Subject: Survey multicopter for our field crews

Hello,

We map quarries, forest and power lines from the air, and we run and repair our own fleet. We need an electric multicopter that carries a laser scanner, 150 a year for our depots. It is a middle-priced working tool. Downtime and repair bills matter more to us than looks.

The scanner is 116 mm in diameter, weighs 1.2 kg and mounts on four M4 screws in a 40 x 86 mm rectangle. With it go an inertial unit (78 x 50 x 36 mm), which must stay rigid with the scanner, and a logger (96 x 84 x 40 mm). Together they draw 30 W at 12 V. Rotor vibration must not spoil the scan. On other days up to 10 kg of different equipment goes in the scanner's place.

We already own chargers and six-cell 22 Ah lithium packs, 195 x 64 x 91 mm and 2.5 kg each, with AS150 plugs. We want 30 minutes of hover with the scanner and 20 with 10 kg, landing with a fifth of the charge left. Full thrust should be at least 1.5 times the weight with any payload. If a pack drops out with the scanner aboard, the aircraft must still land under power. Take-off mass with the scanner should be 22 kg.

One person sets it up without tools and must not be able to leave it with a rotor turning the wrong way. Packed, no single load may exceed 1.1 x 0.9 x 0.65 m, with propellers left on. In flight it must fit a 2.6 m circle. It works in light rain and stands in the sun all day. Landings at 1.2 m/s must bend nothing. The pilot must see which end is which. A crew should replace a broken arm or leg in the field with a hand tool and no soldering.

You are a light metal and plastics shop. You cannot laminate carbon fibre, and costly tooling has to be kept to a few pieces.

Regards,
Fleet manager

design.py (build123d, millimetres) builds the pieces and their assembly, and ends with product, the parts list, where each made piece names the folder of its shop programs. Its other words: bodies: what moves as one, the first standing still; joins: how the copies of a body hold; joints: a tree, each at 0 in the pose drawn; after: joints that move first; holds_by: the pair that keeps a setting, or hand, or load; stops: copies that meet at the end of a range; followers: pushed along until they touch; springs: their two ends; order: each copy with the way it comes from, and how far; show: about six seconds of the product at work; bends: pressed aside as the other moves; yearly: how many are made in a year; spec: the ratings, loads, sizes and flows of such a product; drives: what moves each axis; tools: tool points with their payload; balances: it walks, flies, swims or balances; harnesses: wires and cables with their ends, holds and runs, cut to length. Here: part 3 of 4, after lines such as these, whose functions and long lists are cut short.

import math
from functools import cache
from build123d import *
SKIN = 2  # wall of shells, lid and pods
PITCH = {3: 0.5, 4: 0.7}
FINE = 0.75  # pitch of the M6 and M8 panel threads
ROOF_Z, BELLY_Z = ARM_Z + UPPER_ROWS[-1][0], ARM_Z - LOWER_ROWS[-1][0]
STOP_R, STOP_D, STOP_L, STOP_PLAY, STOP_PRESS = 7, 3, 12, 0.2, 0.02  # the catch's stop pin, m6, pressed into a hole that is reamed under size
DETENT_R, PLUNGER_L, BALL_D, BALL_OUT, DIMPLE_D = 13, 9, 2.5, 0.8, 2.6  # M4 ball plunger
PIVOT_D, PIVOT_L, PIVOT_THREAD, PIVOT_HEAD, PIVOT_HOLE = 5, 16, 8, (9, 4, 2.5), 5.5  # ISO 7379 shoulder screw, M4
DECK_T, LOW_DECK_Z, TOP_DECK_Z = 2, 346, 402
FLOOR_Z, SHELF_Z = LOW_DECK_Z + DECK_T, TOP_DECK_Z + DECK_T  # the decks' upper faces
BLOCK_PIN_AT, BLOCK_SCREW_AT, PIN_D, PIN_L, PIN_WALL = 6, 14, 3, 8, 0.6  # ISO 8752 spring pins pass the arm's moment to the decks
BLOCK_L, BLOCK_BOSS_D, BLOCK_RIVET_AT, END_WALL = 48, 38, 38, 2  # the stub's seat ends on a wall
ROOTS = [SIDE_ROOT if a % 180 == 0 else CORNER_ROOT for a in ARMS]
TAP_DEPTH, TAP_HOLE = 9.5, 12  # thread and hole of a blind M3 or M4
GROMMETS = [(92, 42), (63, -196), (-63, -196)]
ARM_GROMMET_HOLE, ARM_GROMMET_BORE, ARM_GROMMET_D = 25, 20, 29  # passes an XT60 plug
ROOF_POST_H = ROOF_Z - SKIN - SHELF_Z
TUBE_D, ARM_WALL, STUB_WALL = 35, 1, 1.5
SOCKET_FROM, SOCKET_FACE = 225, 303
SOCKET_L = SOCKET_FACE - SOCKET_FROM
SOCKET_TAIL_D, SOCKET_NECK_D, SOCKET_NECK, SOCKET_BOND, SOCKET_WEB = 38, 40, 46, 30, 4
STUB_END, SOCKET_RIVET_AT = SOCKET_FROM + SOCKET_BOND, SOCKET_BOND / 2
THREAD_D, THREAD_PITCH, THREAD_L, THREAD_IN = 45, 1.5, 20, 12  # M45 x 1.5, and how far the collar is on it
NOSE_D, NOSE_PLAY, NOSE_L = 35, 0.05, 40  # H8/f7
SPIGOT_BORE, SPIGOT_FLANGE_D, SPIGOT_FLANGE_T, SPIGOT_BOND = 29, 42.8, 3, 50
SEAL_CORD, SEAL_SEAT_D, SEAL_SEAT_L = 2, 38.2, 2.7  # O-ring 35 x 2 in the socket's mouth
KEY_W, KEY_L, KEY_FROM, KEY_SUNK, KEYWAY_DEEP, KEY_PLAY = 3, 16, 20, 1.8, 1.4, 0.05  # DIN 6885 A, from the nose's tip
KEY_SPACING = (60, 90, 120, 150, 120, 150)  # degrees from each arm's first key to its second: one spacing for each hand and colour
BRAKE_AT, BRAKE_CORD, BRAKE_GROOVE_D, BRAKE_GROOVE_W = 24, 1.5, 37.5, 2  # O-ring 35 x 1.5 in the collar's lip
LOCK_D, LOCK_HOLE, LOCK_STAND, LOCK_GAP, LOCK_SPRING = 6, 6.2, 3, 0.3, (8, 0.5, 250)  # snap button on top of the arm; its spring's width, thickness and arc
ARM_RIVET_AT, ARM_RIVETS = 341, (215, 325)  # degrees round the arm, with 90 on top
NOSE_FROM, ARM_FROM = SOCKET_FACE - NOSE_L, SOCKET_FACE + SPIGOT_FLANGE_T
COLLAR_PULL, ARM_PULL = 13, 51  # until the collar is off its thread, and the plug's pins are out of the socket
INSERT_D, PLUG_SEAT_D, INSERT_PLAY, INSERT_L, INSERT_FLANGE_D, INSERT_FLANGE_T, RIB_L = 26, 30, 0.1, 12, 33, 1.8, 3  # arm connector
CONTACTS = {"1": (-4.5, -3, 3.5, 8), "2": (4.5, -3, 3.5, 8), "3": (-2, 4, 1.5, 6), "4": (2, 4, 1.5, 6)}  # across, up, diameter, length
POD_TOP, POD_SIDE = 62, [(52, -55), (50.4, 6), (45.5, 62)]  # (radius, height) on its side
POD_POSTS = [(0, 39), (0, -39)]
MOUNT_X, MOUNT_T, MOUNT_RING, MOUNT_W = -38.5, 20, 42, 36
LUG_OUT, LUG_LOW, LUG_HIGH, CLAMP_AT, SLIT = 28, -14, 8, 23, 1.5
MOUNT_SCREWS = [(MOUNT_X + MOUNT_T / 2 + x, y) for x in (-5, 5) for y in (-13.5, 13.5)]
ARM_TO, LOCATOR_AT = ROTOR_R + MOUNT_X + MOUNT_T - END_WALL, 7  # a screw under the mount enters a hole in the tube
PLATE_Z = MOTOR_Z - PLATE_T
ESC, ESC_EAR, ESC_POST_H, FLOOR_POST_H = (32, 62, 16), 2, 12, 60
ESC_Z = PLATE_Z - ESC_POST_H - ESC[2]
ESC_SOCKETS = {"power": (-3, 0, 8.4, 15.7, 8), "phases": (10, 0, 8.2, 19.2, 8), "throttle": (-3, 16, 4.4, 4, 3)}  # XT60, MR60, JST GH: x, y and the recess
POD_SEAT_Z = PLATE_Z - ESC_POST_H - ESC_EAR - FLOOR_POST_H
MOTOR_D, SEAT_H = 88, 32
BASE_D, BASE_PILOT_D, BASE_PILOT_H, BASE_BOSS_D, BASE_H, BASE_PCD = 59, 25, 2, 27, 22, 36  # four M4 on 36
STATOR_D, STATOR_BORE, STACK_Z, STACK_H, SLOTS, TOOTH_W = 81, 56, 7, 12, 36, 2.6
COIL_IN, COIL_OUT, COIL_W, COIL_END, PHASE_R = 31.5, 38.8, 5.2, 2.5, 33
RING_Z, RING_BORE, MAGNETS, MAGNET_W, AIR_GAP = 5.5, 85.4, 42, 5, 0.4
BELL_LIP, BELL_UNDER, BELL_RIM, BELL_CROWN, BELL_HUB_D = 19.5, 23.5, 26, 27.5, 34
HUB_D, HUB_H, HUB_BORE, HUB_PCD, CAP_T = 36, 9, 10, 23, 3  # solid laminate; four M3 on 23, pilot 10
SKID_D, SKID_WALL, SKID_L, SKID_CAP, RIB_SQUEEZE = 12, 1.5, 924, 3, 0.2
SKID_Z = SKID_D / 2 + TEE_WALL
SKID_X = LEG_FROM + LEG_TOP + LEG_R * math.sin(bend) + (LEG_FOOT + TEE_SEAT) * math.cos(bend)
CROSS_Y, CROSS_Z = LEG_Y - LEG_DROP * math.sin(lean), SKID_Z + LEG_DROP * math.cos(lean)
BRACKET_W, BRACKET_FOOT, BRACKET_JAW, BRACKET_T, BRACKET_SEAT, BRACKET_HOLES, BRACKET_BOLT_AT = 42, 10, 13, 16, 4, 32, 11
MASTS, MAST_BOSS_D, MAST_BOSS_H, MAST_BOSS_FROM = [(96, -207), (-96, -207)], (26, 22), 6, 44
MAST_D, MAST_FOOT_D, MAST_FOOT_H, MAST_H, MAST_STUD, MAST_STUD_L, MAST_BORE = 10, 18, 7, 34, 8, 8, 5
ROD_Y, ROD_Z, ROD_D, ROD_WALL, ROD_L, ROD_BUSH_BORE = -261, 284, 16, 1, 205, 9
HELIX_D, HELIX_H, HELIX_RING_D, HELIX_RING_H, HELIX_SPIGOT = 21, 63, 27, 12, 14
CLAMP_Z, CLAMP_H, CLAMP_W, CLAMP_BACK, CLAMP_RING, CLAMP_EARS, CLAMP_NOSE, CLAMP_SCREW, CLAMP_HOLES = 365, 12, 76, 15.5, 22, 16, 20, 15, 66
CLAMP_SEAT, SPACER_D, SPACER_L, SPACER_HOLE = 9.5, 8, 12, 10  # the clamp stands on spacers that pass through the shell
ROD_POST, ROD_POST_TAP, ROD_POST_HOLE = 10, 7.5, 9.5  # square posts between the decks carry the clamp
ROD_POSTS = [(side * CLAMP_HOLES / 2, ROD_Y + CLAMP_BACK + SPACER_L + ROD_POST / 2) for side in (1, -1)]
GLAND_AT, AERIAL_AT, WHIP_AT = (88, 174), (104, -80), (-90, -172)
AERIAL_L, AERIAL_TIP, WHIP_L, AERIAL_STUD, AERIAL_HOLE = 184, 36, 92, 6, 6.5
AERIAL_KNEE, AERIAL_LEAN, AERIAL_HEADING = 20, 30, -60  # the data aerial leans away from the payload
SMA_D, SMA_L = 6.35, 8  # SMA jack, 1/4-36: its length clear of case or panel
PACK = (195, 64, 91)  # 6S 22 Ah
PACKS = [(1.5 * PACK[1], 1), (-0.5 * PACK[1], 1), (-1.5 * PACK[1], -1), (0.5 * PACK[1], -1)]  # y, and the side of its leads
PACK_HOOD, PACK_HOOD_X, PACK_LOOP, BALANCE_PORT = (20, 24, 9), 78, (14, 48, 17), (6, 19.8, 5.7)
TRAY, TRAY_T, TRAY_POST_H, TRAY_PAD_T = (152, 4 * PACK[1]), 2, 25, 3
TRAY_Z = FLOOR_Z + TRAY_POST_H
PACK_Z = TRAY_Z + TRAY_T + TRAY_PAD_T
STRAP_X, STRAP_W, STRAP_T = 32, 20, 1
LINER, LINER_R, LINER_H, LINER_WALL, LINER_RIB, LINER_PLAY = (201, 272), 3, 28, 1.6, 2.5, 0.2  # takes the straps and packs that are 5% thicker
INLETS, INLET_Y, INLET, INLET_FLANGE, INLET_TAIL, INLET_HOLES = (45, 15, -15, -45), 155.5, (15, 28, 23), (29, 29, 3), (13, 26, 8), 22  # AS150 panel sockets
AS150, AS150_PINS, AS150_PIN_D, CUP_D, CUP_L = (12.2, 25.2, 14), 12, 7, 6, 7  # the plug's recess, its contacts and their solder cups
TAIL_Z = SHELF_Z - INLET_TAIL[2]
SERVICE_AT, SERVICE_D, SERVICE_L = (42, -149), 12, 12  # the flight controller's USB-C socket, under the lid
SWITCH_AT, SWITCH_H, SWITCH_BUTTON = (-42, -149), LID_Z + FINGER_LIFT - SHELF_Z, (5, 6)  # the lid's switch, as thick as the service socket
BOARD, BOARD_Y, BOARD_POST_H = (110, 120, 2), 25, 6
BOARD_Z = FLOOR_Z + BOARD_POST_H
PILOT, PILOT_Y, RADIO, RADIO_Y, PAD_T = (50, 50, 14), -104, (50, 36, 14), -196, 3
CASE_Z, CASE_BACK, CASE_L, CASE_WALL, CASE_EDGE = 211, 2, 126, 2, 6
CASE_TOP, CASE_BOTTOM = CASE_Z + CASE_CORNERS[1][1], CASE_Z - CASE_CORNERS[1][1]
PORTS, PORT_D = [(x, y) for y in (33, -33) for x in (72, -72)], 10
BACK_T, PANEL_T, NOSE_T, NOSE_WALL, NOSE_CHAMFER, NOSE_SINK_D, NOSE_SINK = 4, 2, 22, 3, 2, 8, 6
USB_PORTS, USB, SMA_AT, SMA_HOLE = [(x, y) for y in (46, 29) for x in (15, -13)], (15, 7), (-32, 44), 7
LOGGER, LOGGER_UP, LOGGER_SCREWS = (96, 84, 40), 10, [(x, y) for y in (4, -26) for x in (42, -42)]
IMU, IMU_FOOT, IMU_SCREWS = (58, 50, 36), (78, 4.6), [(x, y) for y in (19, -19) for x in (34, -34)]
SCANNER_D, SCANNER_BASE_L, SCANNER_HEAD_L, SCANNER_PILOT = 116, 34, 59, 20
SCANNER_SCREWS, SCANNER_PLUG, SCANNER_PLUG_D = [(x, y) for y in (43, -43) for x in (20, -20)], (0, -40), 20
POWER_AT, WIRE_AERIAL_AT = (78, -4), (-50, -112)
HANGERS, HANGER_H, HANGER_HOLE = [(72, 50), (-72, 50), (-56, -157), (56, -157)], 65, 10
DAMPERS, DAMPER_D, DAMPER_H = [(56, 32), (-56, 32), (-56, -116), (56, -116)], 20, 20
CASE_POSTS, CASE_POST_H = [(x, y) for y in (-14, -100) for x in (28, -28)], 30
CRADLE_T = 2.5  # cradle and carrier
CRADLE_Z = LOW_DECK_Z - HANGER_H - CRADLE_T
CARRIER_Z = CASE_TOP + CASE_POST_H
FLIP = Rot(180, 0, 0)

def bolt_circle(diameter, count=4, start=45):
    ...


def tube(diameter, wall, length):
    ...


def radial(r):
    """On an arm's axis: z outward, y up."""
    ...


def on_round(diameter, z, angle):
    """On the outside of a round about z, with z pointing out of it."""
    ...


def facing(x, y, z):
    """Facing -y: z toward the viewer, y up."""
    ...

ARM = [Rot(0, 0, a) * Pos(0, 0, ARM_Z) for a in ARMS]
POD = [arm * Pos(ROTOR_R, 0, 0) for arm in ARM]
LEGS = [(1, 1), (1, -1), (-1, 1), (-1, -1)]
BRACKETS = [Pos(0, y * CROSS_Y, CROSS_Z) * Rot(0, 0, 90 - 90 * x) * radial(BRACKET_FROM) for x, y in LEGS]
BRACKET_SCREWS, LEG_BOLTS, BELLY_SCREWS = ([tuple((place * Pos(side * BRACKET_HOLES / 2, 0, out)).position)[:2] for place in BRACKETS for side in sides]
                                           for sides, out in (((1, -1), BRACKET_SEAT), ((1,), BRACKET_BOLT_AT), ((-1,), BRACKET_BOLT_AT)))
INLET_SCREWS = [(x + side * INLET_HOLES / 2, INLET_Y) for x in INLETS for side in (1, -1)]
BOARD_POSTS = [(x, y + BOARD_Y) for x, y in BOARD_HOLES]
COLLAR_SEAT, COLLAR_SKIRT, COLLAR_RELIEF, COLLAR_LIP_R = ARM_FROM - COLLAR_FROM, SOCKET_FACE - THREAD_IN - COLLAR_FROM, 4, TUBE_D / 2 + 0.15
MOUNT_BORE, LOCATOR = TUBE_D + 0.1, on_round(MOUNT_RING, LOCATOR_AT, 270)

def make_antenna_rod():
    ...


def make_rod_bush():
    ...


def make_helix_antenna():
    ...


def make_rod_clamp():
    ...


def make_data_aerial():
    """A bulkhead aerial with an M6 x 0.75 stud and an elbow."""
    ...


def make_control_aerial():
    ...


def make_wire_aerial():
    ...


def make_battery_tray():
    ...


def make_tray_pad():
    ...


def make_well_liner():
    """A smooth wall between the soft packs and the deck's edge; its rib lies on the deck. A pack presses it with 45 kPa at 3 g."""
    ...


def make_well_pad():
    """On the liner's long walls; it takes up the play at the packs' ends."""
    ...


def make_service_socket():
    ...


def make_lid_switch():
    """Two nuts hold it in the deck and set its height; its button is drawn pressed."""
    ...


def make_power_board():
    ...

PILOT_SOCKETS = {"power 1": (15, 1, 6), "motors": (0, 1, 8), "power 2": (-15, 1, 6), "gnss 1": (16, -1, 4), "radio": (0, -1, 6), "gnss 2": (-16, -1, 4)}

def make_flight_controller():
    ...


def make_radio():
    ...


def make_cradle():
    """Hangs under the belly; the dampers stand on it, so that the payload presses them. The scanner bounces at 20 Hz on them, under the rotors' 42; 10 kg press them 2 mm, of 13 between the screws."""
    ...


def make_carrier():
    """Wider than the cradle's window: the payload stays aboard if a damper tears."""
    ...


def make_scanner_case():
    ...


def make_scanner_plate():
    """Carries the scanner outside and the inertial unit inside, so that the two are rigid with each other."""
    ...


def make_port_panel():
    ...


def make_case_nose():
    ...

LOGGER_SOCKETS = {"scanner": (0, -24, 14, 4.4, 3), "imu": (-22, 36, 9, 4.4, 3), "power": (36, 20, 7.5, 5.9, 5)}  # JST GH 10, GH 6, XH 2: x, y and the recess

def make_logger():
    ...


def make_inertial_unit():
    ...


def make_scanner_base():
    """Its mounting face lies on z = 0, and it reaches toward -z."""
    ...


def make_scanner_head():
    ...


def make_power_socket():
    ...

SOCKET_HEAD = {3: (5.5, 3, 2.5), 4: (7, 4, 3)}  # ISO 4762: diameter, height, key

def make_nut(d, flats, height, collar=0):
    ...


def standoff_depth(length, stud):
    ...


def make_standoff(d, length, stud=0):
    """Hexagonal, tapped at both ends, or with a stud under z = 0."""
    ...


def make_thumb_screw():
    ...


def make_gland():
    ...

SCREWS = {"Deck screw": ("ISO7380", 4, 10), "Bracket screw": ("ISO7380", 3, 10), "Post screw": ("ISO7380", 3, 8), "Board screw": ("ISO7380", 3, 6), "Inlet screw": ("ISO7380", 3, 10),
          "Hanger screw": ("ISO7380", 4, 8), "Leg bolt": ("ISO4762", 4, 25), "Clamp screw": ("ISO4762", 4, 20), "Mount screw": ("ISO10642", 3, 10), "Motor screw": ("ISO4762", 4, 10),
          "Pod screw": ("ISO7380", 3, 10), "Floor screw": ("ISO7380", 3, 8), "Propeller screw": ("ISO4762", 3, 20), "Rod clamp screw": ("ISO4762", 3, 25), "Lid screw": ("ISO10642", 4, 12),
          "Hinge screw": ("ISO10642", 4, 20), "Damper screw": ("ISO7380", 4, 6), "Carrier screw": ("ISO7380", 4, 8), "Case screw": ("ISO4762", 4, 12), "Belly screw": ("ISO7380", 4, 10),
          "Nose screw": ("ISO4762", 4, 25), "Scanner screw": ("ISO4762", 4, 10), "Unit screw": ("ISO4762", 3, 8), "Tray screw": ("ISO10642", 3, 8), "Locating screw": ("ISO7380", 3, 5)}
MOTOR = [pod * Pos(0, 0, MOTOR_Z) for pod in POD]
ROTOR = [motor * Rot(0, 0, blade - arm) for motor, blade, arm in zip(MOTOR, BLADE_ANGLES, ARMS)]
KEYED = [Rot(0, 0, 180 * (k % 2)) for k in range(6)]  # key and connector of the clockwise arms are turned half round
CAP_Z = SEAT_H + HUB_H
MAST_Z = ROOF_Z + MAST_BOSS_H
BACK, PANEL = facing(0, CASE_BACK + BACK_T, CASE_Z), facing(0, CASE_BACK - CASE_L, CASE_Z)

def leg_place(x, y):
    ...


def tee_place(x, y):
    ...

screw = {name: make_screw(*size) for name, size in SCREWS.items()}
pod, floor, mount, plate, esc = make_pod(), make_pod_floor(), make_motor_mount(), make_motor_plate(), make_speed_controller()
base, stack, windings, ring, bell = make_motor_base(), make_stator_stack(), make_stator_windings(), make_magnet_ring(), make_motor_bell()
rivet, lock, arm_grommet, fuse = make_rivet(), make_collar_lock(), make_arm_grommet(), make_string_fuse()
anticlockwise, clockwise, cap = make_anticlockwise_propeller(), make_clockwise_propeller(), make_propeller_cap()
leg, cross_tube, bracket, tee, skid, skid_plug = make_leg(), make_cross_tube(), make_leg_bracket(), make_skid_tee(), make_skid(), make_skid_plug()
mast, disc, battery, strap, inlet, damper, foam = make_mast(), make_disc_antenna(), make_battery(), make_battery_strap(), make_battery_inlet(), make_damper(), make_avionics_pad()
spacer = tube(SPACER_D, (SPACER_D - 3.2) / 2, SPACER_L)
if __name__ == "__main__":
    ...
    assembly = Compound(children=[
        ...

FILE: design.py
        *[place * radial(MOUNT_X) * mount for place in POD],  # Motor mount
        *[place * radial(MOUNT_X + MOUNT_T) * arm_grommet for place in POD],  # Arm grommet
        *[place * radial(MOUNT_X) * LOCATOR * screw["Locating screw"] for place in POD],  # Locating screw
        *[place * Pos(MOUNT_X + MOUNT_T / 2, CLAMP_AT, LUG_LOW) * FLIP * screw["Clamp screw"] for place in POD],  # Clamp screw
        *[place * Pos(0, 0, PLATE_Z) * plate for place in POD],  # Motor plate
        *[place * Pos(x, y) * screw["Mount screw"] for place in MOTOR for x, y in MOUNT_SCREWS],  # Mount screw
        *[place * Pos(x, y, PLATE_Z) * FLIP * screw["Motor screw"] for place in POD for x, y in bolt_circle(BASE_PCD)],  # Motor screw
        *[place * Pos(x, y, POD_TOP) * screw["Pod screw"] for place in POD for x, y in POD_POSTS],  # Pod screw
        *[place * Pos(x, y, PLATE_Z - ESC_POST_H) * make_standoff(3, ESC_POST_H) for place in POD for x, y in POD_POSTS],  # Controller post
        *[place * Pos(0, 0, ESC_Z) * esc for place in POD],  # Speed controller
        *[place * Pos(x, y, POD_SEAT_Z + FLOOR_POST_H) * FLIP * make_standoff(3, FLOOR_POST_H, 6) for place in POD for x, y in POD_POSTS],  # Floor post
        *[place * Pos(x, y, POD_SEAT_Z - SKIN) * FLIP * screw["Floor screw"] for place in POD for x, y in POD_POSTS],  # Floor screw

        *[place * base for place in MOTOR],  # Motor base
        *[place * Pos(0, 0, STACK_Z) * stack for place in MOTOR],  # Stator stack
        *[place * Pos(0, 0, STACK_Z) * windings for place in MOTOR],  # Stator windings
        *[place * Pos(0, 0, RING_Z) * ring for place in ROTOR],  # Magnet ring
        *[place * bell for place in ROTOR],  # Motor bell
        *[place * Pos(0, 0, SEAT_H + HUB_H / 2) * anticlockwise for place in ROTOR[0::2]],  # Anticlockwise propeller
        *[place * Pos(0, 0, SEAT_H + HUB_H / 2) * clockwise for place in ROTOR[1::2]],  # Clockwise propeller
        *[place * Pos(0, 0, CAP_Z) * cap for place in ROTOR],  # Propeller cap
        *[place * Pos(x, y, CAP_Z + CAP_T) * screw["Propeller screw"] for place in ROTOR for x, y in bolt_circle(HUB_PCD)],  # Propeller screw

        *[place * bracket for place in BRACKETS],  # Leg bracket
        *[Pos(x, y, FLOOR_Z) * screw["Bracket screw"] for x, y in BRACKET_SCREWS],  # Bracket screw
        *[Pos(0, y * CROSS_Y, CROSS_Z) * radial(0) * cross_tube for y in (1, -1)],  # Cross tube
        *[leg_place(x, y) * leg for x, y in LEGS],  # Leg
        *[Pos(x, y, CROSS_Z - BRACKET_JAW) * FLIP * screw["Leg bolt"] for x, y in LEG_BOLTS],  # Leg bolt
        *[Pos(x, y, BELLY_Z - 0.8) * tube(9, 2.35, 0.8) for x, y in BELLY_SCREWS],  # Belly washer
        *[Pos(x, y, BELLY_Z - 0.8) * FLIP * screw["Belly screw"] for x, y in BELLY_SCREWS],  # Belly screw
        *[tee_place(x, y) * tee for x, y in LEGS],  # Skid tee
        *[facing(x * SKID_X, SKID_L / 2, SKID_Z) * skid for x in (1, -1)],  # Skid
        *[Pos(x * SKID_X, y * SKID_L / 2, SKID_Z) * Rot(-90 * y, 0, 0) * skid_plug for x, y in LEGS],  # Skid plug

        *[Pos(x, y, MAST_Z) * mast for x, y in MASTS],  # Mast
        *[Pos(x, y, MAST_Z - SKIN) * FLIP * make_nut(8, 10, 2) for x, y in MASTS],  # Mast nut
        *[Pos(x, y, MAST_Z + MAST_H) * disc for x, y in MASTS],  # Disc antenna
        *[facing(x, y - ROD_POST / 2, CLAMP_Z) * spacer for x, y in ROD_POSTS],  # Clamp spacer
        Pos(0, ROD_Y, CLAMP_Z - CLAMP_H / 2) * make_rod_clamp(),  # Rod clamp-1
        *[facing(x, ROD_Y + CLAMP_SEAT, CLAMP_Z) * screw["Rod clamp screw"] for x, _ in ROD_POSTS],  # Rod clamp screw
        Pos(CLAMP_EARS / 2, ROD_Y - CLAMP_SCREW, CLAMP_Z) * Rot(0, 90, 0) * make_thumb_screw(),  # Thumb screw-1
        Pos(0, ROD_Y, ROD_Z) * make_antenna_rod(),  # Antenna rod-1
        Pos(0, ROD_Y, ROD_Z) * FLIP * make_rod_bush(),  # Rod bush-1
        Pos(0, ROD_Y, ROD_Z + ROD_L) * make_helix_antenna(),  # Helix antenna-1
        Pos(*AERIAL_AT, BELLY_Z) * Rot(0, 0, AERIAL_HEADING) * make_data_aerial(),  # Data aerial-1
        Pos(*WHIP_AT, BELLY_Z) * make_control_aerial(),  # Control aerial-1
        *[Pos(x, y, BELLY_Z + SKIN) * make_nut(AERIAL_STUD, 8, 2) for x, y in (AERIAL_AT, WHIP_AT)],  # Aerial nut
        Pos(*GLAND_AT, BELLY_Z) * FLIP * make_gland(),  # Gland-1
        Pos(*GLAND_AT, BELLY_Z + SKIN) * make_nut(12, 15, 2.8),  # Gland nut-1

        Pos(0, BOARD_Y, BOARD_Z) * make_power_board(),  # Power board-1
        *[Pos(x, y, FLOOR_Z) * make_standoff(3, BOARD_POST_H, 8) for x, y in BOARD_POSTS],  # Board post
        *[Pos(x, y, BOARD_Z + BOARD[2]) * screw["Board screw"] for x, y in BOARD_POSTS],  # Board screw
        *[Pos(x, y, LOW_DECK_Z) * FLIP * make_nut(3, 5.5, 2.4, 1.6) for x, y in BOARD_POSTS],  # Board nut
        *[Pos(0, y, FLOOR_Z) * foam for y in (PILOT_Y, RADIO_Y)],  # Avionics pad
        Pos(0, PILOT_Y, FLOOR_Z + PAD_T) * make_flight_controller(),  # Flight controller-1
        Pos(0, RADIO_Y, FLOOR_Z + PAD_T) * make_radio(),  # Radio-1
        Pos(*SERVICE_AT, SHELF_Z) * make_service_socket(),  # Service socket-1
        Pos(*SERVICE_AT, TOP_DECK_Z) * FLIP * make_nut(SERVICE_D, 15, 2.8),  # Service nut-1
        Pos(*SWITCH_AT, SHELF_Z) * make_lid_switch(),  # Lid switch-1
        Pos(*SWITCH_AT, SHELF_Z) * make_nut(SERVICE_D, 15, 2.8),  # Switch nut-1
        Pos(*SWITCH_AT, TOP_DECK_Z) * FLIP * make_nut(SERVICE_D, 15, 2.8),  # Switch nut-2
        *[Pos(x, INLET_Y, SHELF_Z) * inlet for x in INLETS],  # Battery inlet
        *[Pos(x, y, SHELF_Z + INLET_FLANGE[2]) * screw["Inlet screw"] for x, y in INLET_SCREWS],  # Inlet screw
        *[Pos(x, y, TOP_DECK_Z) * FLIP * make_nut(3, 5.5, 2.4, 1.6) for x, y in INLET_SCREWS],  # Inlet nut
        *[Pos((a + b) / 2, INLET_Y + AS150_PINS / 2, TAIL_Z) * fuse for a, b in (INLETS[:2], INLETS[2:])],  # String fuse
        Pos(0, 0, TRAY_Z) * make_battery_tray(),  # Battery tray-1
        Pos(0, 0, TRAY_Z + TRAY_T) * make_tray_pad(),  # Tray pad-1
        Pos(0, 0, SHELF_Z) * make_well_liner(),  # Well liner-1
        *[Pos(x * LINER[0] / 2, 0, SHELF_Z) * Rot(0, -90 * x, 0) * make_well_pad() for x in (1, -1)],  # Well pad
        *[Pos(0, y, PACK_Z) * Rot(0, 0, 90 - 90 * side) * battery for y, side in PACKS],  # Battery
        *[Pos(x * STRAP_X, 0, TRAY_Z) * strap for x in (1, -1)],  # Battery strap

        *[Pos(x, y, CRADLE_Z + CRADLE_T) * make_standoff(4, HANGER_H) for x, y in HANGERS],  # Hanger
        *[Pos(x, y, FLOOR_Z) * screw["Hanger screw"] for x, y in HANGERS],  # Hanger screw
        *[Pos(x, y, CRADLE_Z) * FLIP * screw["Hanger screw"] for x, y in HANGERS],  # Hanger screw
        Pos(0, 0, CRADLE_Z) * make_cradle(),  # Cradle-1
        *[Pos(x, y, CRADLE_Z + CRADLE_T) * damper for x, y in DAMPERS],  # Damper
        *[Pos(x, y, CRADLE_Z) * FLIP * screw["Damper screw"] for x, y in DAMPERS],  # Damper screw
        *[Pos(x, y, CARRIER_Z + CRADLE_T) * screw["Damper screw"] for x, y in DAMPERS],  # Damper screw
        Pos(0, 0, CARRIER_Z) * make_carrier(),  # Carrier-1
        *[Pos(x, y, CASE_TOP) * make_standoff(4, CASE_POST_H, 6) for x, y in CASE_POSTS],  # Case post
        *[Pos(x, y, CARRIER_Z + CRADLE_T) * screw["Carrier screw"] for x, y in CASE_POSTS],  # Carrier screw
        facing(0, CASE_BACK, CASE_Z) * make_scanner_case(),  # Scanner case-1
        BACK * make_scanner_plate(),  # Scanner plate-1
        *[BACK * Pos(x, y) * FLIP * screw["Case screw"] for x, y in PORTS],  # Case screw
        BACK * make_scanner_base(),  # Scanner base-1
        BACK * Pos(0, 0, -SCANNER_BASE_L - 1) * Rot(0, 0, -110) * make_scanner_head(),  # Scanner head-1
        *[BACK * Pos(x, y, BACK_T) * screw["Scanner screw"] for x, y in SCANNER_SCREWS],  # Scanner screw
        BACK * Pos(0, 0, BACK_T) * make_inertial_unit(),  # Inertial unit-1
        *[BACK * Pos(x, y, BACK_T + IMU_FOOT[1]) * screw["Unit screw"] for x, y in IMU_SCREWS],  # Unit screw
        BACK * Pos(*POWER_AT) * make_power_socket(),  # Power socket-1
        BACK * Pos(*POWER_AT, BACK_T) * make_nut(8, 10, 2),  # Socket nut-1
        PANEL * make_port_panel(),  # Port panel-1
        PANEL * make_logger(),  # Logger-1
        *[PANEL * Pos(x, y, PANEL_T) * screw["Unit screw"] for x, y in LOGGER_SCREWS],  # Unit screw
        PANEL * Pos(0, 0, PANEL_T) * make_case_nose(),  # Case nose-1
        *[PANEL * Pos(x, y, PANEL_T + NOSE_T - NOSE_SINK) * screw["Nose screw"] for x, y in PORTS],  # Nose screw
        Pos(*WIRE_AERIAL_AT, CASE_BOTTOM) * make_wire_aerial(),  # Wire aerial-1
        Pos(*WIRE_AERIAL_AT, CASE_BOTTOM + CASE_WALL) * make_nut(AERIAL_STUD, 8, 2),  # Aerial nut-3
    ])


# ==== The product
def made(folder, material, finish):
    return {"folder": folder, "material": material, "finish": finish}


def bought(name, material, finish, grams, *threads):
    return {"bought": name, "material": material, "finish": finish, "grams": grams, **({"threads": list(threads)} if threads else {})}


def thread(male, d, start, end, at=(0, 0), pitch=None):
    return {"male": male, "d": d, "pitch": pitch or PITCH.get(d, FINE), "from": [*at, start], "to": [*at, end]}


def standoff(d, length, grams, stud=0):
    depth, flats = standoff_depth(length, stud), SOCKET_HEAD[d][0]
    name = f"male-female hexagon standoff M{d} x {length} + {stud}" if stud else f"hexagon standoff M{d} x {length}, female-female"
    return bought(f"{name}, {flats} across flats, aluminium", "aluminium", BLACK, grams, thread(bool(stud), d, 0, -stud or depth), thread(False, d, length, length - depth))


def panel_nut(d, pitch, flats, height, grams):
    return bought(f"thin panel nut M{d}x{pitch}, hexagon {flats}, {height} thick, brass", "brass", "nickel", grams, thread(False, d, 0, height, pitch=pitch))


def copies(name, count, first=1):
    return [f"{name}-{k}" for k in range(first, first + count)]


def of_arm(k, name, count):
    """The copies of a piece that belong to arm k."""
    return copies(name, count, count * (k - 1) + 1)


def put(what, way=None, travel=30):
    return {"put": [what] if isinstance(what, str) else what, **({"from": list(way), "travel": travel} if way else {})}


def group(name, *steps):
    return {"group": name, "steps": list(steps)}


def at(place, x=0, y=0, z=0):
    return [round(v, 3) for v in (place * Pos(x, y, z)).position]


def along(place, x=0, y=0, z=0):
    return [round(v, 6) for v in (place * Pos(x, y, z)).position - place.position]


UP, DOWN, RIGHT, LEFT, FAR, NEAR = (0, 0, 1), (0, 0, -1), (1, 0, 0), (-1, 0, 0), (0, 1, 0), (0, -1, 0)
SIX = range(1, 7)
STUBS = dict(zip(SIX, ["Corner stub-1", "Corner stub-2", "Side stub-1", "Corner stub-3", "Corner stub-4", "Side stub-2"]))
PODS = dict(zip(SIX, copies("Red pod", 2) + copies("Black pod", 4)))
FLOORS = dict(zip(SIX, copies("Red pod floor", 2) + copies("Black pod floor", 4)))
PROPELLERS = {k: f"{'Anticlockwise' if k % 2 else 'Clockwise'} propeller-{(k + 1) // 2}" for k in SIX}
ALU, HARD_ALU, BLACK, SILVER = "aluminium 6061-T6", "aluminium 7075-T6", "black anodised", "aluminium"
MOTOR_UNIT = "brushless outrunner motor 8112, 100 KV, 36N42P, 12S 51 V, 24 A, 36 A peak, balanced"
CARBON, PROPELLER = "carbon fibre laminate", "carbon propeller 28 x 9.2 in, balanced, four M3 on 23"
PLUNGER = "ball plunger M4 x 9, slot, stainless steel, 4 to 9 N"
ARM_CONNECTOR = "blind-mate arm connector, 2 power contacts 40 A 100 V and 2 signal contacts, floating 0.5, with strain relief"
HINGE = "friction lid hinge with torque cartridge, 40 wide, 1.8 N m"
SCANNER = "spinning laser scanner with motor, 905 nm class 1, 200 m, 5 to 30 Hz, 12 V 18 W"

pieces = {
    "Lower deck": made("lower_deck", HARD_ALU, BLACK),
    "Upper deck": made("upper_deck", HARD_ALU, BLACK),
    "Root block": made("root_block", ALU, BLACK),
    "Side stub": made("side_stub", ALU, BLACK),
    "Corner stub": made("corner_stub", ALU, BLACK),
    "Upper shell": made("upper_shell", "ASA", "black plastic"),
    "Lower shell": made("lower_shell", "ASA", "black plastic"),
    "Lid": made("lid", "ASA", "black plastic"),
    "Lid rim": made("lid_rim", HARD_ALU, BLACK),
    "Lid finger": made("lid_finger", ALU, BLACK),
    "Lid gasket": made("lid_gasket", "foam", "black foam"),
    "Hinge packer": made("hinge_packer", "acetal (POM)", "black plastic"),
    "Nut plate": made("nut_plate", ALU, BLACK),
    "Catch plate": made("catch_plate", ALU, BLACK),
    "Lid catch": made("lid_catch", "ASA", "black plastic"),
    "Arm socket": {**made("arm_socket", ALU, BLACK), "threads": [thread(True, THREAD_D, SOCKET_L, SOCKET_L - THREAD_L, pitch=THREAD_PITCH)]},
    "Keyway filler": made("keyway_filler", "stainless steel 304", "stainless steel"),
    "Arm spigot": made("arm_spigot", ALU, BLACK),
    "Arm collar": {**made("arm_collar", ALU, BLACK), "threads": [thread(False, THREAD_D, COLLAR_SKIRT, COLLAR_SEAT - COLLAR_RELIEF, pitch=THREAD_PITCH)]},
    # Pods, propellers and a sleeve on each motor's lead are printed A or C for their hand; the letters are not drawn
    "Red pod": made("pod", "ASA", "#d81e32 plastic"),
    "Black pod": made("pod", "ASA", "black plastic"),
    "Red pod floor": made("pod_floor", "ASA", "#d81e32 plastic"),
    "Black pod floor": made("pod_floor", "ASA", "black plastic"),
    "Motor mount": made("motor_mount", ALU, BLACK),
    "Motor plate": made("motor_plate", ALU, BLACK),
    "Propeller cap": made("propeller_cap", ALU, BLACK),
    "Leg bracket": made("leg_bracket", ALU, BLACK),
    "Cross tube": made("cross_tube", HARD_ALU, BLACK),
    "Leg": made("leg", HARD_ALU, BLACK),
    "Skid tee": made("skid_tee", "PA6-GF30", "black plastic"),
    "Mast": made("mast", ALU, BLACK),
    "Rod clamp": made("rod_clamp", ALU, BLACK),
    "Rod post": made("rod_post", ALU, BLACK),
    "Antenna rod": made("antenna_rod", ALU, "grey anodised"),
    "Power board": made("power_board", "FR4", "green"),
    "Avionics pad": made("avionics_pad", "foam", "grey foam"),
    "Battery tray": made("battery_tray", HARD_ALU, BLACK),
    "Tray pad": made("tray_pad", "foam", "grey foam"),
    "Well liner": made("well_liner", "PETG", "black plastic"),
    "Well pad": made("well_pad", "foam", "grey foam"),
    "Cradle": made("cradle", HARD_ALU, BLACK),
    "Carrier": made("carrier", HARD_ALU, BLACK),
    "Scanner case": made("scanner_case", "aluminium 6063-T6", SILVER),
    "Scanner plate": made("scanner_plate", ALU, SILVER),
    "Port panel": made("port_panel", ALU, BLACK),
    "Case nose": made("case_nose", ALU, SILVER),
    "Catch spring": made("catch_spring", "stainless steel 304", "stainless steel"),

    "Motor base": bought(MOTOR_UNIT, "aluminium", BLACK, 85, *(thread(False, 4, 0, TAP_DEPTH, p) for p in bolt_circle(BASE_PCD))),
    "Stator stack": bought(MOTOR_UNIT, "laminated silicon steel", "steel", 96),
    "Stator windings": bought(MOTOR_UNIT, "copper", "copper", 64),
    "Magnet ring": bought(MOTOR_UNIT, "steel ring with neodymium magnets", "black paint", 77),
    "Motor bell": bought(MOTOR_UNIT, "aluminium on a steel shaft", BLACK, 73, *(thread(False, 3, SEAT_H, BELL_UNDER, p) for p in bolt_circle(HUB_PCD))),
    "Anticlockwise propeller": bought(PROPELLER + ", anticlockwise", CARBON, "black plastic", 95),
    "Clockwise propeller": bought(PROPELLER + ", clockwise", CARBON, "black plastic", 95),
    "Arm tube": bought(f"roll-wrapped carbon fibre tube {TUBE_D} x {ARM_WALL}, supplied cut to {ARM_TO - ARM_FROM} and drilled", CARBON, "black plastic", 79),
    "Skid": bought(f"roll-wrapped carbon fibre tube {SKID_D} x {SKID_WALL}, supplied cut to {SKID_L}", CARBON, "black plastic", 71),
    **{name: {**bought("blind rivet 3.2 x 6, dome, stainless steel, grip 1.5 to 3.5", "stainless steel 304", "stainless steel", 0.65), "set": True} for name in ("Root rivet", "Arm rivet")},
    "Collar lock": {**bought(f"tube snap button {LOCK_D} mm, single, on a C-spring clip for a {SPIGOT_BORE} bore, 9 N", "stainless spring steel", "stainless steel", 3.3), "flexible": True},
    "Speed controller": bought("sensorless brushless speed controller, potted, 6S to 14S, 60 V 40 A, with current limit", "aluminium and potting", BLACK, 55),
    "Arm receptacle": bought(ARM_CONNECTOR + ", receptacle", "nylon and plated copper", "yellow plastic", 11),
    "Arm plug": bought(ARM_CONNECTOR + ", plug", "nylon and plated copper", "yellow plastic", 13),
    "Arm seal": {"bought": f"ORING {NOSE_D}x{SEAL_CORD}"},
    "Collar ring": {"bought": f"ORING {TUBE_D}x{BRAKE_CORD}"},
    "Spring pin": bought(f"slotted spring pin ISO 8752, {PIN_D} x {PIN_L}", "stainless spring steel", "stainless steel", 0.27),
    "Arm key": bought(f"parallel key DIN6885 A {KEY_W} x {KEY_W} x {KEY_L}, stainless steel", "stainless steel 316", "stainless steel", 1.08),
    "Battery": bought("lithium polymer battery pack 6S, 22.2 V 22 Ah 25C, with AS150 anti-spark lead, balance socket and pull loop", "lithium cells", "#23366e plastic", 2500),
    "Battery strap": {**bought("hook-and-loop strap 20 x 800", "nylon webbing", "black fabric", 14), "flexible": True},

    "Battery inlet": bought("AS150 two-pole panel socket, 500 V 90 A, 150 A peak", "nylon and plated copper", "black plastic", 24),
    "String fuse": bought("MIDI strip fuse 125 A 58 V", "tinned copper and nylon", "tin", 7),
    "Service socket": bought("USB-C panel socket M12 x 1.5, with lead", "nylon", "black plastic", 5, thread(True, SERVICE_D, 0, -SERVICE_L, pitch=1.5)),
    "Lid switch": bought("plunger switch in a threaded body M12 x 1 x 65, closed when pressed, with lead", "nylon", "black plastic", 12,
                         thread(True, SERVICE_D, SWITCH_H - SWITCH_BUTTON[1], -SERVICE_L, pitch=1)),
    "Flight controller": bought("flight controller with gyroscopes, accelerometers, barometer and start-lock input, 5 V 2.5 W", "aluminium case", "dark grey plastic", 50),
    "Radio": bought("telemetry and control radio with two SMA sockets, 5 V 3 W", "aluminium case", SILVER, 35),
    "Disc antenna": bought("satellite receiver with compass, CAN, 5 V 0.6 W, with lead", "ASA", "black plastic", 45, thread(False, MAST_STUD, 0, MAST_STUD_L + 2)),
    "Helix antenna": bought("helical satellite antenna with coaxial lead", "ASA", "dark grey plastic", 25),
    # Each aerial's whip unscrews from its bulkhead from outside; the two are drawn as one
    "Data aerial": bought("bulkhead dipole aerial 900 MHz with elbow and coaxial lead", "PVC", "#1d3a55 plastic", 16, thread(True, AERIAL_STUD, 0, AERIAL_STUD)),
    "Control aerial": bought("bulkhead aerial 2.4 GHz with coaxial lead", "PVC", "#1c2c5a plastic", 6, thread(True, AERIAL_STUD, 0, AERIAL_STUD)),
    "Wire aerial": bought("bulkhead wire aerial with coaxial lead", "spring steel", "black paint", 5, thread(True, AERIAL_STUD, 0, AERIAL_STUD)),
    "Scanner base": bought(SCANNER, "aluminium", SILVER, 600, *(thread(False, 4, 0, -8, p) for p in SCANNER_SCREWS)),
    "Scanner head": bought(SCANNER, "aluminium", SILVER, 550),
    "Inertial unit": bought("survey-grade inertial measurement unit, 5 V 2 W", "aluminium", "orange paint", 200),
    "Logger": bought("scan logger with satellite timing receiver, 12 V 10 W", "aluminium", SILVER, 350, *(thread(False, 3, 0, -8, p) for p in LOGGER_SCREWS)),
    "Power socket": bought("M8 panel socket, 4 pins, 60 V 4 A", "brass", "nickel", 6, thread(True, 8, 0, BACK_T + 5)),
    "Damper": bought("silicone gel buffer mount 20 x 20 M4, two tapped holes, 12 N/mm", "silicone rubber on steel plates", "black rubber", 13, thread(False, 4, 0, 5), thread(False, 4, DAMPER_H, DAMPER_H - 5)),
    "Hinge fixed leaf": bought(HINGE, "zinc die-cast", "black powder coated", 32.5),
    "Hinge moving leaf": bought(HINGE, "zinc die-cast", "black powder coated", 26.6),
    "Hinge pin": bought(HINGE, "stainless steel 303", "stainless steel", 6),
    "Skid plug": bought("ribbed end plug for round tube 12 x 1.5", "rubber", "black rubber", 1),
    "Rod bush": bought("ribbed cable bush for round tube 16 x 1, bore 9", "rubber", "grey rubber", 1.2),
    "Grommet": {**bought("rubber grommet for a 16 mm hole, 16 x 12, 2 mm panel", "rubber", "black rubber", 1), "flexible": True},
    "Arm grommet": {**bought("rubber grommet for a 25 mm hole, 25 x 20, 2 mm panel", "rubber", "black rubber", 1.6), "flexible": True},
    "Thumb screw": bought("knurled thumb screw M4 x 16, with collar, head 16 x 9.5", "stainless steel 303", "stainless steel", 9, thread(True, 4, 0, -CLAMP_EARS)),
    "Gland": {"bought": "GLAND M12", "finish": "black plastic"},
    "Gland nut": panel_nut(12, 1.5, 15, 2.8, 2.27),
    "Service nut": panel_nut(SERVICE_D, 1.5, 15, 2.8, 2.27),
    "Switch nut": panel_nut(SERVICE_D, 1, 15, 2.8, 2.27),
    "Mast nut": panel_nut(8, FINE, 10, 2, 0.69),
    "Socket nut": panel_nut(8, FINE, 10, 2, 0.69),
    "Aerial nut": panel_nut(6, FINE, 8, 2, 0.52),
    "Roof post": standoff(3, ROOF_POST_H, 3.3),
    "Tray post": standoff(3, TRAY_POST_H, 1.5),
    "Controller post": standoff(3, ESC_POST_H, 0.7),
    "Floor post": standoff(3, FLOOR_POST_H, 4.2, stud=6),
    "Hanger": standoff(4, HANGER_H, 7),
    "Case post": standoff(4, CASE_POST_H, 3.3, stud=6),
    "Board post": standoff(3, BOARD_POST_H, 0.5, stud=8),
    "Clamp spacer": bought(f"aluminium round spacer M3 x {SPACER_L}, plain, outside {SPACER_D}", "aluminium", BLACK, 1.4),
    "Board nut": {"bought": "ISO10511 M3"},
    "Inlet nut": {"bought": "ISO10511 M3"},
    "Lid nut": {"bought": "ISO4032 M4"},
    "Catch stop": {"bought": f"ISO2338 {STOP_D}x{STOP_L}", "finish": "stainless steel"},
    "Plunger body": bought(PLUNGER, "stainless steel 303", "stainless steel", 0.67, thread(True, 4, -PLUNGER_L, 0)),
    "Plunger ball": bought(PLUNGER, "stainless steel 420", "stainless steel", 0.064),
    "Catch screw": bought(f"shoulder screw ISO 7379, shoulder {PIVOT_D} x {PIVOT_L}, thread M4", "stainless steel 303", "stainless steel", 5.1, thread(True, 4, -PIVOT_L, -PIVOT_L - PIVOT_THREAD)),
    "Belly washer": {"bought": "ISO7089 M4"},
    **{name: {"bought": f"{standard} M{d}x{length}", "finish": "stainless steel"} for name, (standard, d, length) in SCREWS.items()},
}


def motor_parts(k):
    return [f"{name}-{k}" for name in ("Motor base", "Stator stack", "Stator windings", "Magnet ring", "Motor bell")]


def rotor_body(k):
    return [*motor_parts(k)[3:], PROPELLERS[k], f"Propeller cap-{k}", *of_arm(k, "Propeller screw", 4)]


def arm_body(k):
    ones = ["Arm spigot", "Arm key", "Arm seal", "Arm plug", "Arm tube", "Collar lock", "Motor mount", "Clamp screw", "Locating screw", "Motor plate", "Speed controller"]
    several = {"Arm rivet": 2, "Mount screw": 4, "Motor screw": 4, "Pod screw": 2, "Controller post": 2, "Floor post": 2, "Floor screw": 2}
    return [PODS[k], FLOORS[k], f"Arm grommet-{k + 6}", f"Arm key-{k + 6}", *motor_parts(k)[:3], *(f"{name}-{k}" for name in ones), *(copy for name, count in several.items() for copy in of_arm(k, name, count))]


def arm_joints(k):
    """The collar is unscrewed by hand over the pressed button; the arm then pulls out of its socket, and its flange and rivets keep the collar with it."""
    coupling = {"axis": along(ARM[k - 1], x=1), "comes_out": True}
    undone = 360 * COLLAR_PULL / THREAD_PITCH
    return [{"name": f"arm {k}", "type": "slide", "on": "airframe", "moves": f"arm {k}", "at": at(ARM[k - 1], SOCKET_FACE - NOSE_L / 2), "range": [0, ARM_PULL], "after": {f"collar {k}": undone},
             "holds_by": [f"Arm collar-{k}", f"Arm spigot-{k}"], **coupling},
            {"name": f"collar {k}", "type": "screw", "on": f"arm {k}", "moves": f"collar {k}", "at": at(ARM[k - 1], SOCKET_FACE - THREAD_IN / 2), "pitch": THREAD_PITCH, "range": [0, undone],
             "holds_by": [f"Collar ring-{k}", f"Arm tube-{k}"], **coupling},
            {"name": f"rotor {k}", "type": "hinge", "on": f"arm {k}", "moves": f"rotor {k}", "at": at(MOTOR[k - 1], z=STACK_Z), "axis": UP}]


def arm_joins(k):
    # The keys are bonded in their seats with retaining compound. The spring pins (3.4 across when free) are drawn at the size of their holes
    # Receptacle and plug are bedded in silicone, and are pushed out to change a harness
    return [[STUBS[k], f"Root block-{k}", "glue"], [STUBS[k], f"Arm socket-{k}", "glue"], *([f"Arm key-{n}", f"Arm spigot-{k}", "glue"] for n in (k, k + 6)), [f"Arm receptacle-{k}", f"Arm socket-{k}", "glue"],
            *([name, f"Arm socket-{k}", "glue"] for name in of_arm(k, "Keyway filler", 3)),
            [f"Arm plug-{k}", f"Arm spigot-{k}", "glue"], [f"Arm spigot-{k}", f"Arm tube-{k}", "glue"], [f"Motor mount-{k}", f"Arm tube-{k}", "clamp"],
            [f"Collar lock-{k}", f"Arm spigot-{k}", "snap"], [f"Arm grommet-{k}", f"Root block-{k}", "snap"], [f"Arm grommet-{k + 6}", f"Motor mount-{k}", "snap"],
            *([pin, f"Root block-{k}", "press"] for n in (k, k + 6) for pin in of_arm(n, "Spring pin", 2))]


def from_side(k, angle):
    return along(ARM[k - 1] * radial(0) * on_round(0, 0, angle), z=1)


def root_steps(k):
    out, inward, rivets = along(ARM[k - 1], x=1), along(ARM[k - 1], x=-1), of_arm(k, "Root rivet", 4)
    return [group(f"root {k}", put(f"Root block-{k}"), put(f"Arm grommet-{k}", inward), put(STUBS[k], out, 60), put(f"Arm socket-{k}", out, 40), put(of_arm(k, "Keyway filler", 3), out),
                  put(rivets[0::2], from_side(k, 0)), put(rivets[1::2], from_side(k, 180)), put(f"Arm receptacle-{k}", out, 70)),
            put(f"@root {k}", UP, 60), put(of_arm(k, "Spring pin", 2), DOWN), put(of_arm(k, "Deck screw", 2), DOWN)]


def arm_steps(k):
    out, inward = along(ARM[k - 1], x=1), along(ARM[k - 1], x=-1)
    return [group(f"pod {k}", put(f"Motor mount-{k}"), put(f"Arm grommet-{k + 6}", out), put(f"Motor plate-{k}", UP), put(of_arm(k, "Mount screw", 4), UP), put(PODS[k], UP, 110),
                  put(of_arm(k, "Controller post", 2), DOWN, 100), put(of_arm(k, "Pod screw", 2), UP), put(motor_parts(k), UP), put(of_arm(k, "Motor screw", 4), DOWN, 110)),
            group(f"collar {k}", put(f"Arm collar-{k}"), put(f"Collar ring-{k}", inward)),
            group(f"arm {k}", put(f"Arm tube-{k}"), put(f"Arm spigot-{k}", inward, 60), put(f"Arm seal-{k}", inward, 50), put(f"Arm key-{k}", from_side(k, 180 * (k - 1))),
                  put(f"Arm key-{k + 6}", from_side(k, 180 * (k - 1) + KEY_SPACING[k - 1])),
                  put(f"@collar {k}", out, 520), *(put(rivet, from_side(k, angle)) for rivet, angle in zip(of_arm(k, "Arm rivet", 2), ARM_RIVETS)), put(f"Collar lock-{k}", inward, 80),
                  put(f"@pod {k}", out, 100), put([f"Locating screw-{k}", f"Clamp screw-{k}"], DOWN, 50), put(f"Arm plug-{k}", inward), put(f"Speed controller-{k}", DOWN, 100),
                  put(of_arm(k, "Floor post", 2), DOWN, 90), put(FLOORS[k], DOWN), put(of_arm(k, "Floor screw", 2), DOWN)),
            put(f"@arm {k}", out, 70), put(PROPELLERS[k], UP), put(f"Propeller cap-{k}", UP), put(of_arm(k, "Propeller screw", 4), UP)]


def gear_steps(k, side):
    """One skid with its two legs; the tees are slid along the skid until the legs stand at the cross tubes' spacing, and bonded there. Two bolts free it in the field."""
    steps = []
    for n in (2 * k - 1, 2 * k):
        steps.append(group(f"leg {n}", put(f"Leg-{n}"), put(f"Skid tee-{n}", along(tee_place(*LEGS[n - 1]), z=-1))))
    return [*steps, group(f"gear {k}", put(f"Skid-{k}"), put(f"@leg {2 * k - 1}", FAR, 360), put(f"@leg {2 * k}", NEAR, 360), put(f"Skid plug-{2 * k - 1}", FAR), put(f"Skid plug-{2 * k}", NEAR)),
            put(f"@gear {k}", side, 150)]


order = [
    put("Lower deck-1"), put(copies("Grommet", 3), UP),
    *(step for k in (1, 2) for step in (group(f"cross {k}", put(f"Cross tube-{k}"), put(f"Leg bracket-{k}", RIGHT), put(f"Leg bracket-{k + 2}", LEFT)), put(f"@cross {k}", DOWN))),
    put(copies("Bracket screw", 8), UP), put(copies("Hanger", 4), DOWN), put(copies("Hanger screw", 4), UP), put(copies("Tray post", 4), UP), put(copies("Post screw", 4), DOWN),
    put(copies("Rod post", 2), UP), put(copies("Post screw", 2, 13), DOWN),
    put(copies("Board post", 6), UP), put(copies("Board nut", 6), DOWN), put("Power board-1", UP), put(copies("Board screw", 6), UP),
    put(copies("Avionics pad", 2), UP), put("Flight controller-1", UP), put("Radio-1", UP),
    *(step for k in SIX for step in root_steps(k)),
    group("upper deck", put("Upper deck-1"), put(copies("Battery inlet", 4), UP), put(copies("Inlet screw", 8), UP), put(copies("Inlet nut", 8), DOWN), put(copies("String fuse", 2), DOWN),
          put("Service socket-1", UP), put("Service nut-1", DOWN), put("Lid switch-1", UP), put("Switch nut-1", UP, 70), put("Switch nut-2", DOWN), put(copies("Roof post", 4), UP), put(copies("Post screw", 4, 5), DOWN), put("Well liner-1", UP),
          put("Well pad-1", LEFT), put("Well pad-2", RIGHT)),
    put("@upper deck", UP), put(copies("Spring pin", 12, 13), UP), put(copies("Deck screw", 12, 13), UP), put(copies("Post screw", 2, 15), UP),
    group("belly", put("Lower shell-1"), put(["Data aerial-1", "Control aerial-1", "Gland-1"], DOWN), put([*copies("Aerial nut", 2), "Gland nut-1"], UP, 80)),
    put("@belly", DOWN, 120), put(copies("Belly washer", 4), DOWN), put(copies("Belly screw", 4), DOWN),
    put(copies("Clamp spacer", 2), NEAR), put("Rod clamp-1", NEAR), put(copies("Rod clamp screw", 2), NEAR, 60),
    *gear_steps(1, RIGHT), *gear_steps(2, LEFT), put(copies("Leg bolt", 4), DOWN, 40),
    group("lid rim", put("Lid rim-1"), put("Lid finger-1", UP)),
    group("lid", put("Lid-1"), put("@lid rim", DOWN), put(["Hinge moving leaf-1", "Hinge fixed leaf-1", "Hinge pin-1"], UP, 60), put(copies("Lid screw", 2), UP), put(copies("Lid nut", 2), DOWN)),
    group("roof", put("Upper shell-1"), put(["Nut plate-1", "Catch plate-1"], DOWN, 90), put("Catch stop-1", UP), put(["Plunger body-1", "Plunger ball-1"], DOWN, 90),
          put(copies("Mast", 2), UP), put(copies("Mast nut", 2), DOWN, 90), put(copies("Disc antenna", 2), UP), put("Lid gasket-1", UP)),
    put("@roof", UP, 100), put(copies("Post screw", 4, 9), UP),
    put("Battery tray-1", UP, 120), put(copies("Tray screw", 4), UP), put("Tray pad-1", UP, 120),
    *(step for k in SIX for step in arm_steps(k)),
    group("sensors", put("Scanner plate-1"), put(["Scanner base-1", "Scanner head-1"], FAR), put(copies("Scanner screw", 4), NEAR), put("Inertial unit-1", NEAR), put(copies("Unit screw", 4), NEAR),
          put("Power socket-1", FAR), put("Socket nut-1", NEAR)),
    group("logger", put("Port panel-1"), put("Logger-1", FAR), put(copies("Unit screw", 4, 5), NEAR)),
    group("dampers", put("Cradle-1"), put(copies("Damper", 4), UP), put(copies("Damper screw", 4), DOWN), put("Carrier-1", UP), put(copies("Damper screw", 4, 5), UP)),
    group("payload", put("Scanner case-1"), put("Wire aerial-1", DOWN), put("Aerial nut-3", UP), put(copies("Case post", 4), UP), put("@sensors", FAR, 50), put(copies("Case screw", 4), FAR),
          put("@logger", NEAR, 50), put("Case nose-1", NEAR), put(copies("Nose screw", 4), NEAR, 40), put("@dampers", UP), put(copies("Carrier screw", 4), UP)),
    put("@payload", DOWN, 50), put(copies("Hanger screw", 4, 5), DOWN, 15),
    group("rod", put("Antenna rod-1"), put("Helix antenna-1", UP), put("Rod bush-1", DOWN)), put("@rod", UP, 100), put("Thumb screw-1", RIGHT),
    *(put(f"Battery-{n}", UP, 120) for n in (3, 2, 4, 1)), {"put": copies("Battery strap", 2), "in_place": "tied"},  # the straps are laid under the tray before it goes in
    put("Hinge packer-1", UP), put("@lid", UP, 80), put(copies("Hinge screw", 2), UP),
    put("Lid catch-1", UP), put("Catch spring-1", UP), put("Catch screw-1", UP),
]

# Supply rails
#   44.4 V: two strings of two 6S packs, with a 125 A fuse between the two -> inlets -> J1, J2 -> shunts -> J11 to J16 -> arm connectors -> speed controllers -> motors
#           An arm draws 9.5 A in hover with the scanner, up to 15 A with 10 kg, and 30 A for seconds at full throttle; a string three times that. One string alone holds the hover until it has landed.
#           The packs are bare cells, balanced on the charger and plugged in equally full; the flight controller watches volts and amps. The arms have no fuses, as in all such aircraft.
#   5 V, twice, 2 A: converters, fused on both sides -> J3, J4 -> flight controller -> radio and both satellite receivers
#   12 V, 3 A: converter, fused on both sides -> J6 -> gland -> M8 socket -> logger -> scanner and inertial unit
# Throttle: flight controller -> J5 -> J21 to J26 -> arm connectors -> speed controllers, which stop the motors when the pulses stop. Pulling the packs' plugs cuts all power.
# Start lock: lid switch -> flight controller, which reads it only before the rotors start; an open circuit means an open lid
ARM_AMPS, PHASE_AMPS, PAYLOAD_AMPS = 15, 19, 2.5  # at the rated load
UNIT_Z, PACK_TOP = FLOOR_Z + PAD_T + PILOT[2] / 2, PACK_Z + PACK[2] + 5
BUNDLE_Z = 4.5 - ARM_GROMMET_BORE / 2  # an arm's wires lie in the bottom of their grommets
HOME = Location()


def end(copy, by, place, point, out, row=(1, 0, 0), **more):
    return {"on": copy, "by": by, "at": at(place, *point), "out": along(place, *out), "row": along(place, *row), **more}


def board_end(ref, **more):
    return {"board": "Power board-1", "ref": ref, **more}


def pilot_end(name):
    x, side, pins = PILOT_SOCKETS[name]
    return end("Flight controller-1", f"JST GH {pins}", HOME, (x, PILOT_Y + side * PILOT[1] / 2, UNIT_Z), (0, side, 0), keyed="label")


def logger_end(name, by):
    return end("Logger-1", by, PANEL, (*LOGGER_SOCKETS[name][:2], -LOGGER[2]), DOWN)


def contacts_end(copy, place, out):
    return end(copy, "solder", place, (0, 0, 0), out, pins={pin: at(place, x, y) for pin, (x, y, *_) in CONTACTS.items()})


def lead(name, after, a, b, *way, cover=None, **more):
    """A harness from one end to another."""
    via = ["a", *way, "b"]
    return {"name": name, "after": after, "ends": {"a": a, "b": b}, "runs": [{"via": via, "cover": cover} if cover else via], **more}


def pin_to_pin(nets, amps):
    colour = lambda net: "red" if net[0] == "+" else "black" if net == "GND" else "white"
    return [[net, f"a.{n}", f"b.{n}", f"AWG26 silicone {colour(net)}", amps if net[0] in "+G" else 0.01] for n, net in enumerate(nets, 1)]


def arm_wires(k):
    return [["GND", "power.1", "arm.1", "AWG14 silicone black", ARM_AMPS], ["VBAT", "power.2", "arm.2", "AWG14 silicone red", ARM_AMPS],
            [f"PWM{k}", "throttle.1", "arm.3", "AWG26 silicone white", 0.01], ["GND", "throttle.2", "arm.4", "AWG26 silicone black", 0.01]]


def root_harness(k, lengths):
    """A bead of silicone holds it in the block's grommet."""
    arm, root = ARM[k - 1], ROOTS[k - 1]
    return {"name": f"Root {k}", "after": f"@root {k}",
            "ends": {"power": board_end(f"J1{k}"), "throttle": board_end(f"J2{k}"), "arm": contacts_end(f"Arm receptacle-{k}", arm * radial(STUB_END + SOCKET_WEB - INSERT_L) * KEYED[k - 1], DOWN)},
            "holds": {"fork": {"by": "glue", "on": f"Arm grommet-{k}", "at": at(arm, root + END_WALL / 2, 0, BUNDLE_Z), "along": along(arm, x=1)}},
            "runs": [["power", lengths[0], "fork"], {"via": ["throttle", lengths[1], "fork"], "cover": "twisted"}, {"via": ["fork", lengths[2], "arm"], "cover": "braid"}],
            "wires": arm_wires(k)}


def arm_harnesses(k):
    """Motors and controllers are all alike: on the clockwise arms, V and W change places in the motor's plug."""
    pod, esc = POD[k - 1], f"Speed controller-{k}"
    pins = dict(zip("UVW" if k % 2 else "UWV", (1, 2, 3)))
    socket = lambda name, by: end(esc, by, pod, (*ESC_SOCKETS[name][:2], ESC_Z), DOWN, FAR)
    return [{"name": f"Arm {k}", "after": esc,
             "ends": {"arm": contacts_end(f"Arm plug-{k}", ARM[k - 1] * radial(NOSE_FROM + INSERT_L) * KEYED[k - 1], UP), "power": socket("power", "XT60"), "throttle": socket("throttle", "JST GH 2")},
             "holds": {"bead": {"by": "glue", "on": f"Arm spigot-{k}", "at": at(ARM[k - 1], ARM_FROM, 0, 4.5 - SPIGOT_BORE / 2), "along": along(pod, x=1)},
                       "fork": {"by": "glue", "on": f"Arm grommet-{k + 6}", "at": at(pod, MOUNT_X + MOUNT_T - END_WALL, 0, BUNDLE_Z), "along": along(pod, x=1)}},
             "runs": [{"via": ["arm", 35, "bead", 474, at(ARM[k - 1], (ARM_FROM + ARM_TO) / 2), "fork"], "cover": "braid"}, ["fork", 32, "power"], {"via": ["fork", 50, "throttle"], "cover": "twisted"}], "wires": arm_wires(k)},
            lead(f"Phases {k}", esc, end(f"Stator windings-{k}", "lead", MOTOR[k - 1], (PHASE_R, 0, STACK_Z - COIL_END - 1), DOWN, FAR, pitch=3.1),
                 {**socket("phases", "MR60"), "fitted_in_place": True}, 100, at(pod, PHASE_R, 0, 20), at(pod, 22, 0, -2),
                 wires=[[f"{phase}{k}", f"a.{n}", f"b.{pins[phase]}", f"AWG16 silicone {colour}", PHASE_AMPS] for n, (phase, colour) in enumerate(zip("UVW", ("red", "yellow", "black")), 1)])]


def string_harness(k, lengths):
    """Two inlets in series through their fuse; the second is turned round."""
    cup = lambda n: end(f"Battery inlet-{n}", "solder", HOME, (INLETS[n - 1], INLET_Y - AS150_PINS / 2, TAIL_Z - CUP_L), DOWN)
    return {"name": f"String {k}", "after": "@upper deck", "ends": {"board": board_end(f"J{k}", keyed="label"), "plus": cup(2 * k - 1), "minus": cup(2 * k)},
            "runs": [["board", length, name] for length, name in zip(lengths, ("plus", "minus"))],
            "wires": [[f"STRING{k}", "plus.1", "board.2", "AWG8 silicone red", 3 * ARM_AMPS], ["GND", "minus.1", "board.1", "AWG8 silicone black", 3 * ARM_AMPS]]}


def pack_lead(n, length):
    (y, side), x, string = PACKS[n - 1], INLETS[n - 1], (n + 1) // 2
    minus, plus = (f"MIDDLE{string}", f"STRING{string}") if n % 2 else ("GND", f"MIDDLE{string}")
    return lead(f"Pack lead {n}", f"Battery-{n}", end(f"Battery-{n}", "lead", HOME, (side * (PACK_HOOD_X - PACK_HOOD[0] / 2), y, PACK_TOP), (-side, 0, 0), FAR, pitch=7),
                end(f"Battery inlet-{n}", "AS150", HOME, (x, INLET_Y, SHELF_Z + INLET[2]), UP, NEAR if n % 2 else FAR, keyed="any pack fits any inlet"),
                length, [x, y + 26, PACK_TOP + 3], [x, INLET_Y - 22, PACK_TOP + 4],
                wires=[[minus, "a.1", "b.1", "AWG8 silicone black", 3 * ARM_AMPS], [plus, "a.2", "b.2", "AWG8 silicone red", 3 * ARM_AMPS]])


def receiver_lead(n, side):
    x, y = MASTS[n - 1]
    cores = [["+5V", "1", "1", "red", 0.12], [f"CAN{n}_H", "2", "2", "white", 0.02], [f"CAN{n}_L", "3", "3", "yellow", 0.02], ["GND", "4", "4", "black", 0.12]]
    return lead(f"Receiver {n}", "@roof", end(f"Disc antenna-{n}", "lead", HOME, (x, y, MAST_Z + MAST_H + MAST_STUD_L + 2), DOWN), {**pilot_end(f"gnss {n}"), "fitted_in_place": True},
                50, "potting", 78, "pad", 100, [side * 26, -176, TOP_DECK_Z - 8], [side * 16, -150, UNIT_Z + 3],
                holds={"potting": {"by": "glue", "on": f"Mast-{n}", "at": [x - side, y, MAST_Z - 5], "along": DOWN},
                       "pad": {"by": "tape", "on": "Upper deck-1", "at": [side * 60, -186, SHELF_Z + 1.5], "along": [-2 * side, 1, 0]}},
                cables=[{"kind": "4x0.08 twisted pair cable", "d": 2.6, "from": "a", "to": "b", "cores": cores}])


def coax(name, after, a, b, *way, **more):
    return lead(name, after, a, b, *way, cables=[{"kind": "coax RG178", "d": 1.8, "from": "a", "to": "b"}], **more)


def radio_end(side):
    return end("Radio-1", "SMA", HOME, (side * (RADIO[0] / 2 + SMA_L), RADIO_Y, UNIT_Z), (side, 0, 0), FAR, keyed="each lead reaches its own side only")


harnesses = [
    *(root_harness(k, lengths) for pair, lengths in (((1, 2), (68, 95, 80)), ((3, 6), (38, 60, 145)), ((4, 5), (110, 135, 80))) for k in pair),
    *(harness for k in SIX for harness in arm_harnesses(k)),
    string_harness(1, (65, 51)), string_harness(2, (51, 65)),
    *(pack_lead(n, length) for n, length in enumerate((88, 231, 291, 153), 1)),
    *(lead(f"Avionics power {k}", "Flight controller-1", board_end(f"J{k + 2}", keyed="label"), pilot_end(f"power {k}"), 40,
           wires=pin_to_pin([f"+5V_{k}", f"+5V_{k}", f"CURRENT{k}", "VOLTAGE", "GND", "GND"], 0.7)) for k in (1, 2)),
    lead("Throttles", "Flight controller-1", board_end("J5"), pilot_end("motors"), 40, wires=pin_to_pin([*(f"PWM{k}" for k in SIX), "GND", "GND"], 0.03)),
    lead("Telemetry", "Radio-1", pilot_end("radio"), end("Radio-1", "JST GH 6", HOME, (0, RADIO_Y + RADIO[1] / 2, UNIT_Z), FAR, keyed="label"), 45,
         wires=pin_to_pin(["+5V", "TO_RADIO", "FROM_RADIO", "CTS", "RTS", "GND"], 0.6)),
    lead("Service lead", "@upper deck", end("Service socket-1", "lead", HOME, (*SERVICE_AT, SHELF_Z - SERVICE_L), DOWN),
         end("Flight controller-1", "JST GH 4", HOME, (PILOT[0] / 2, PILOT_Y, UNIT_Z), RIGHT, FAR, keyed="label"), 70, cover="twisted", wires=pin_to_pin(["+5V_USB", "D-", "D+", "GND"], 0.5)),
    lead("Lid switch lead", "@upper deck", end("Lid switch-1", "lead", HOME, (*SWITCH_AT, SHELF_Z - SERVICE_L), DOWN),
         end("Flight controller-1", "JST GH 4", HOME, (-PILOT[0] / 2, PILOT_Y, UNIT_Z), LEFT, FAR, keyed="label"), 70, cover="twisted", wires=pin_to_pin(["LID", "GND"], 0.01)),
    receiver_lead(1, 1), receiver_lead(2, -1),
    coax("Data aerial lead", "@upper deck", end("Data aerial-1", "lead", HOME, (*AERIAL_AT, BELLY_Z + AERIAL_STUD), UP), radio_end(1),
         90, [110, -100, LOW_DECK_Z - 8], "pad", 115, [76, -183, BELLY_Z + 14], [*GROMMETS[1], LOW_DECK_Z - 4],
         holds={"pad": {"by": "tape", "on": "Lower deck-1", "at": [90, -CROSS_Y - 5, LOW_DECK_Z - 1.1], "along": NEAR}}),
    coax("Control aerial lead", "@belly", end("Control aerial-1", "lead", HOME, (*WHIP_AT, BELLY_Z + AERIAL_STUD), UP), radio_end(-1), 72, [-78, -184, LOW_DECK_Z - 14], [*GROMMETS[2], LOW_DECK_Z]),
    coax("Helix lead", "Thumb screw-1", end("Helix antenna-1", "lead", HOME, (0, ROD_Y, ROD_Z + ROD_L - HELIX_SPIGOT), DOWN), end("Logger-1", "SMA", PANEL, (*SMA_AT, PANEL_T + SMA_L), UP),
         345, [0, ROD_Y, ROD_Z], [-12, ROD_Y + 45, ROD_Z - 28]),
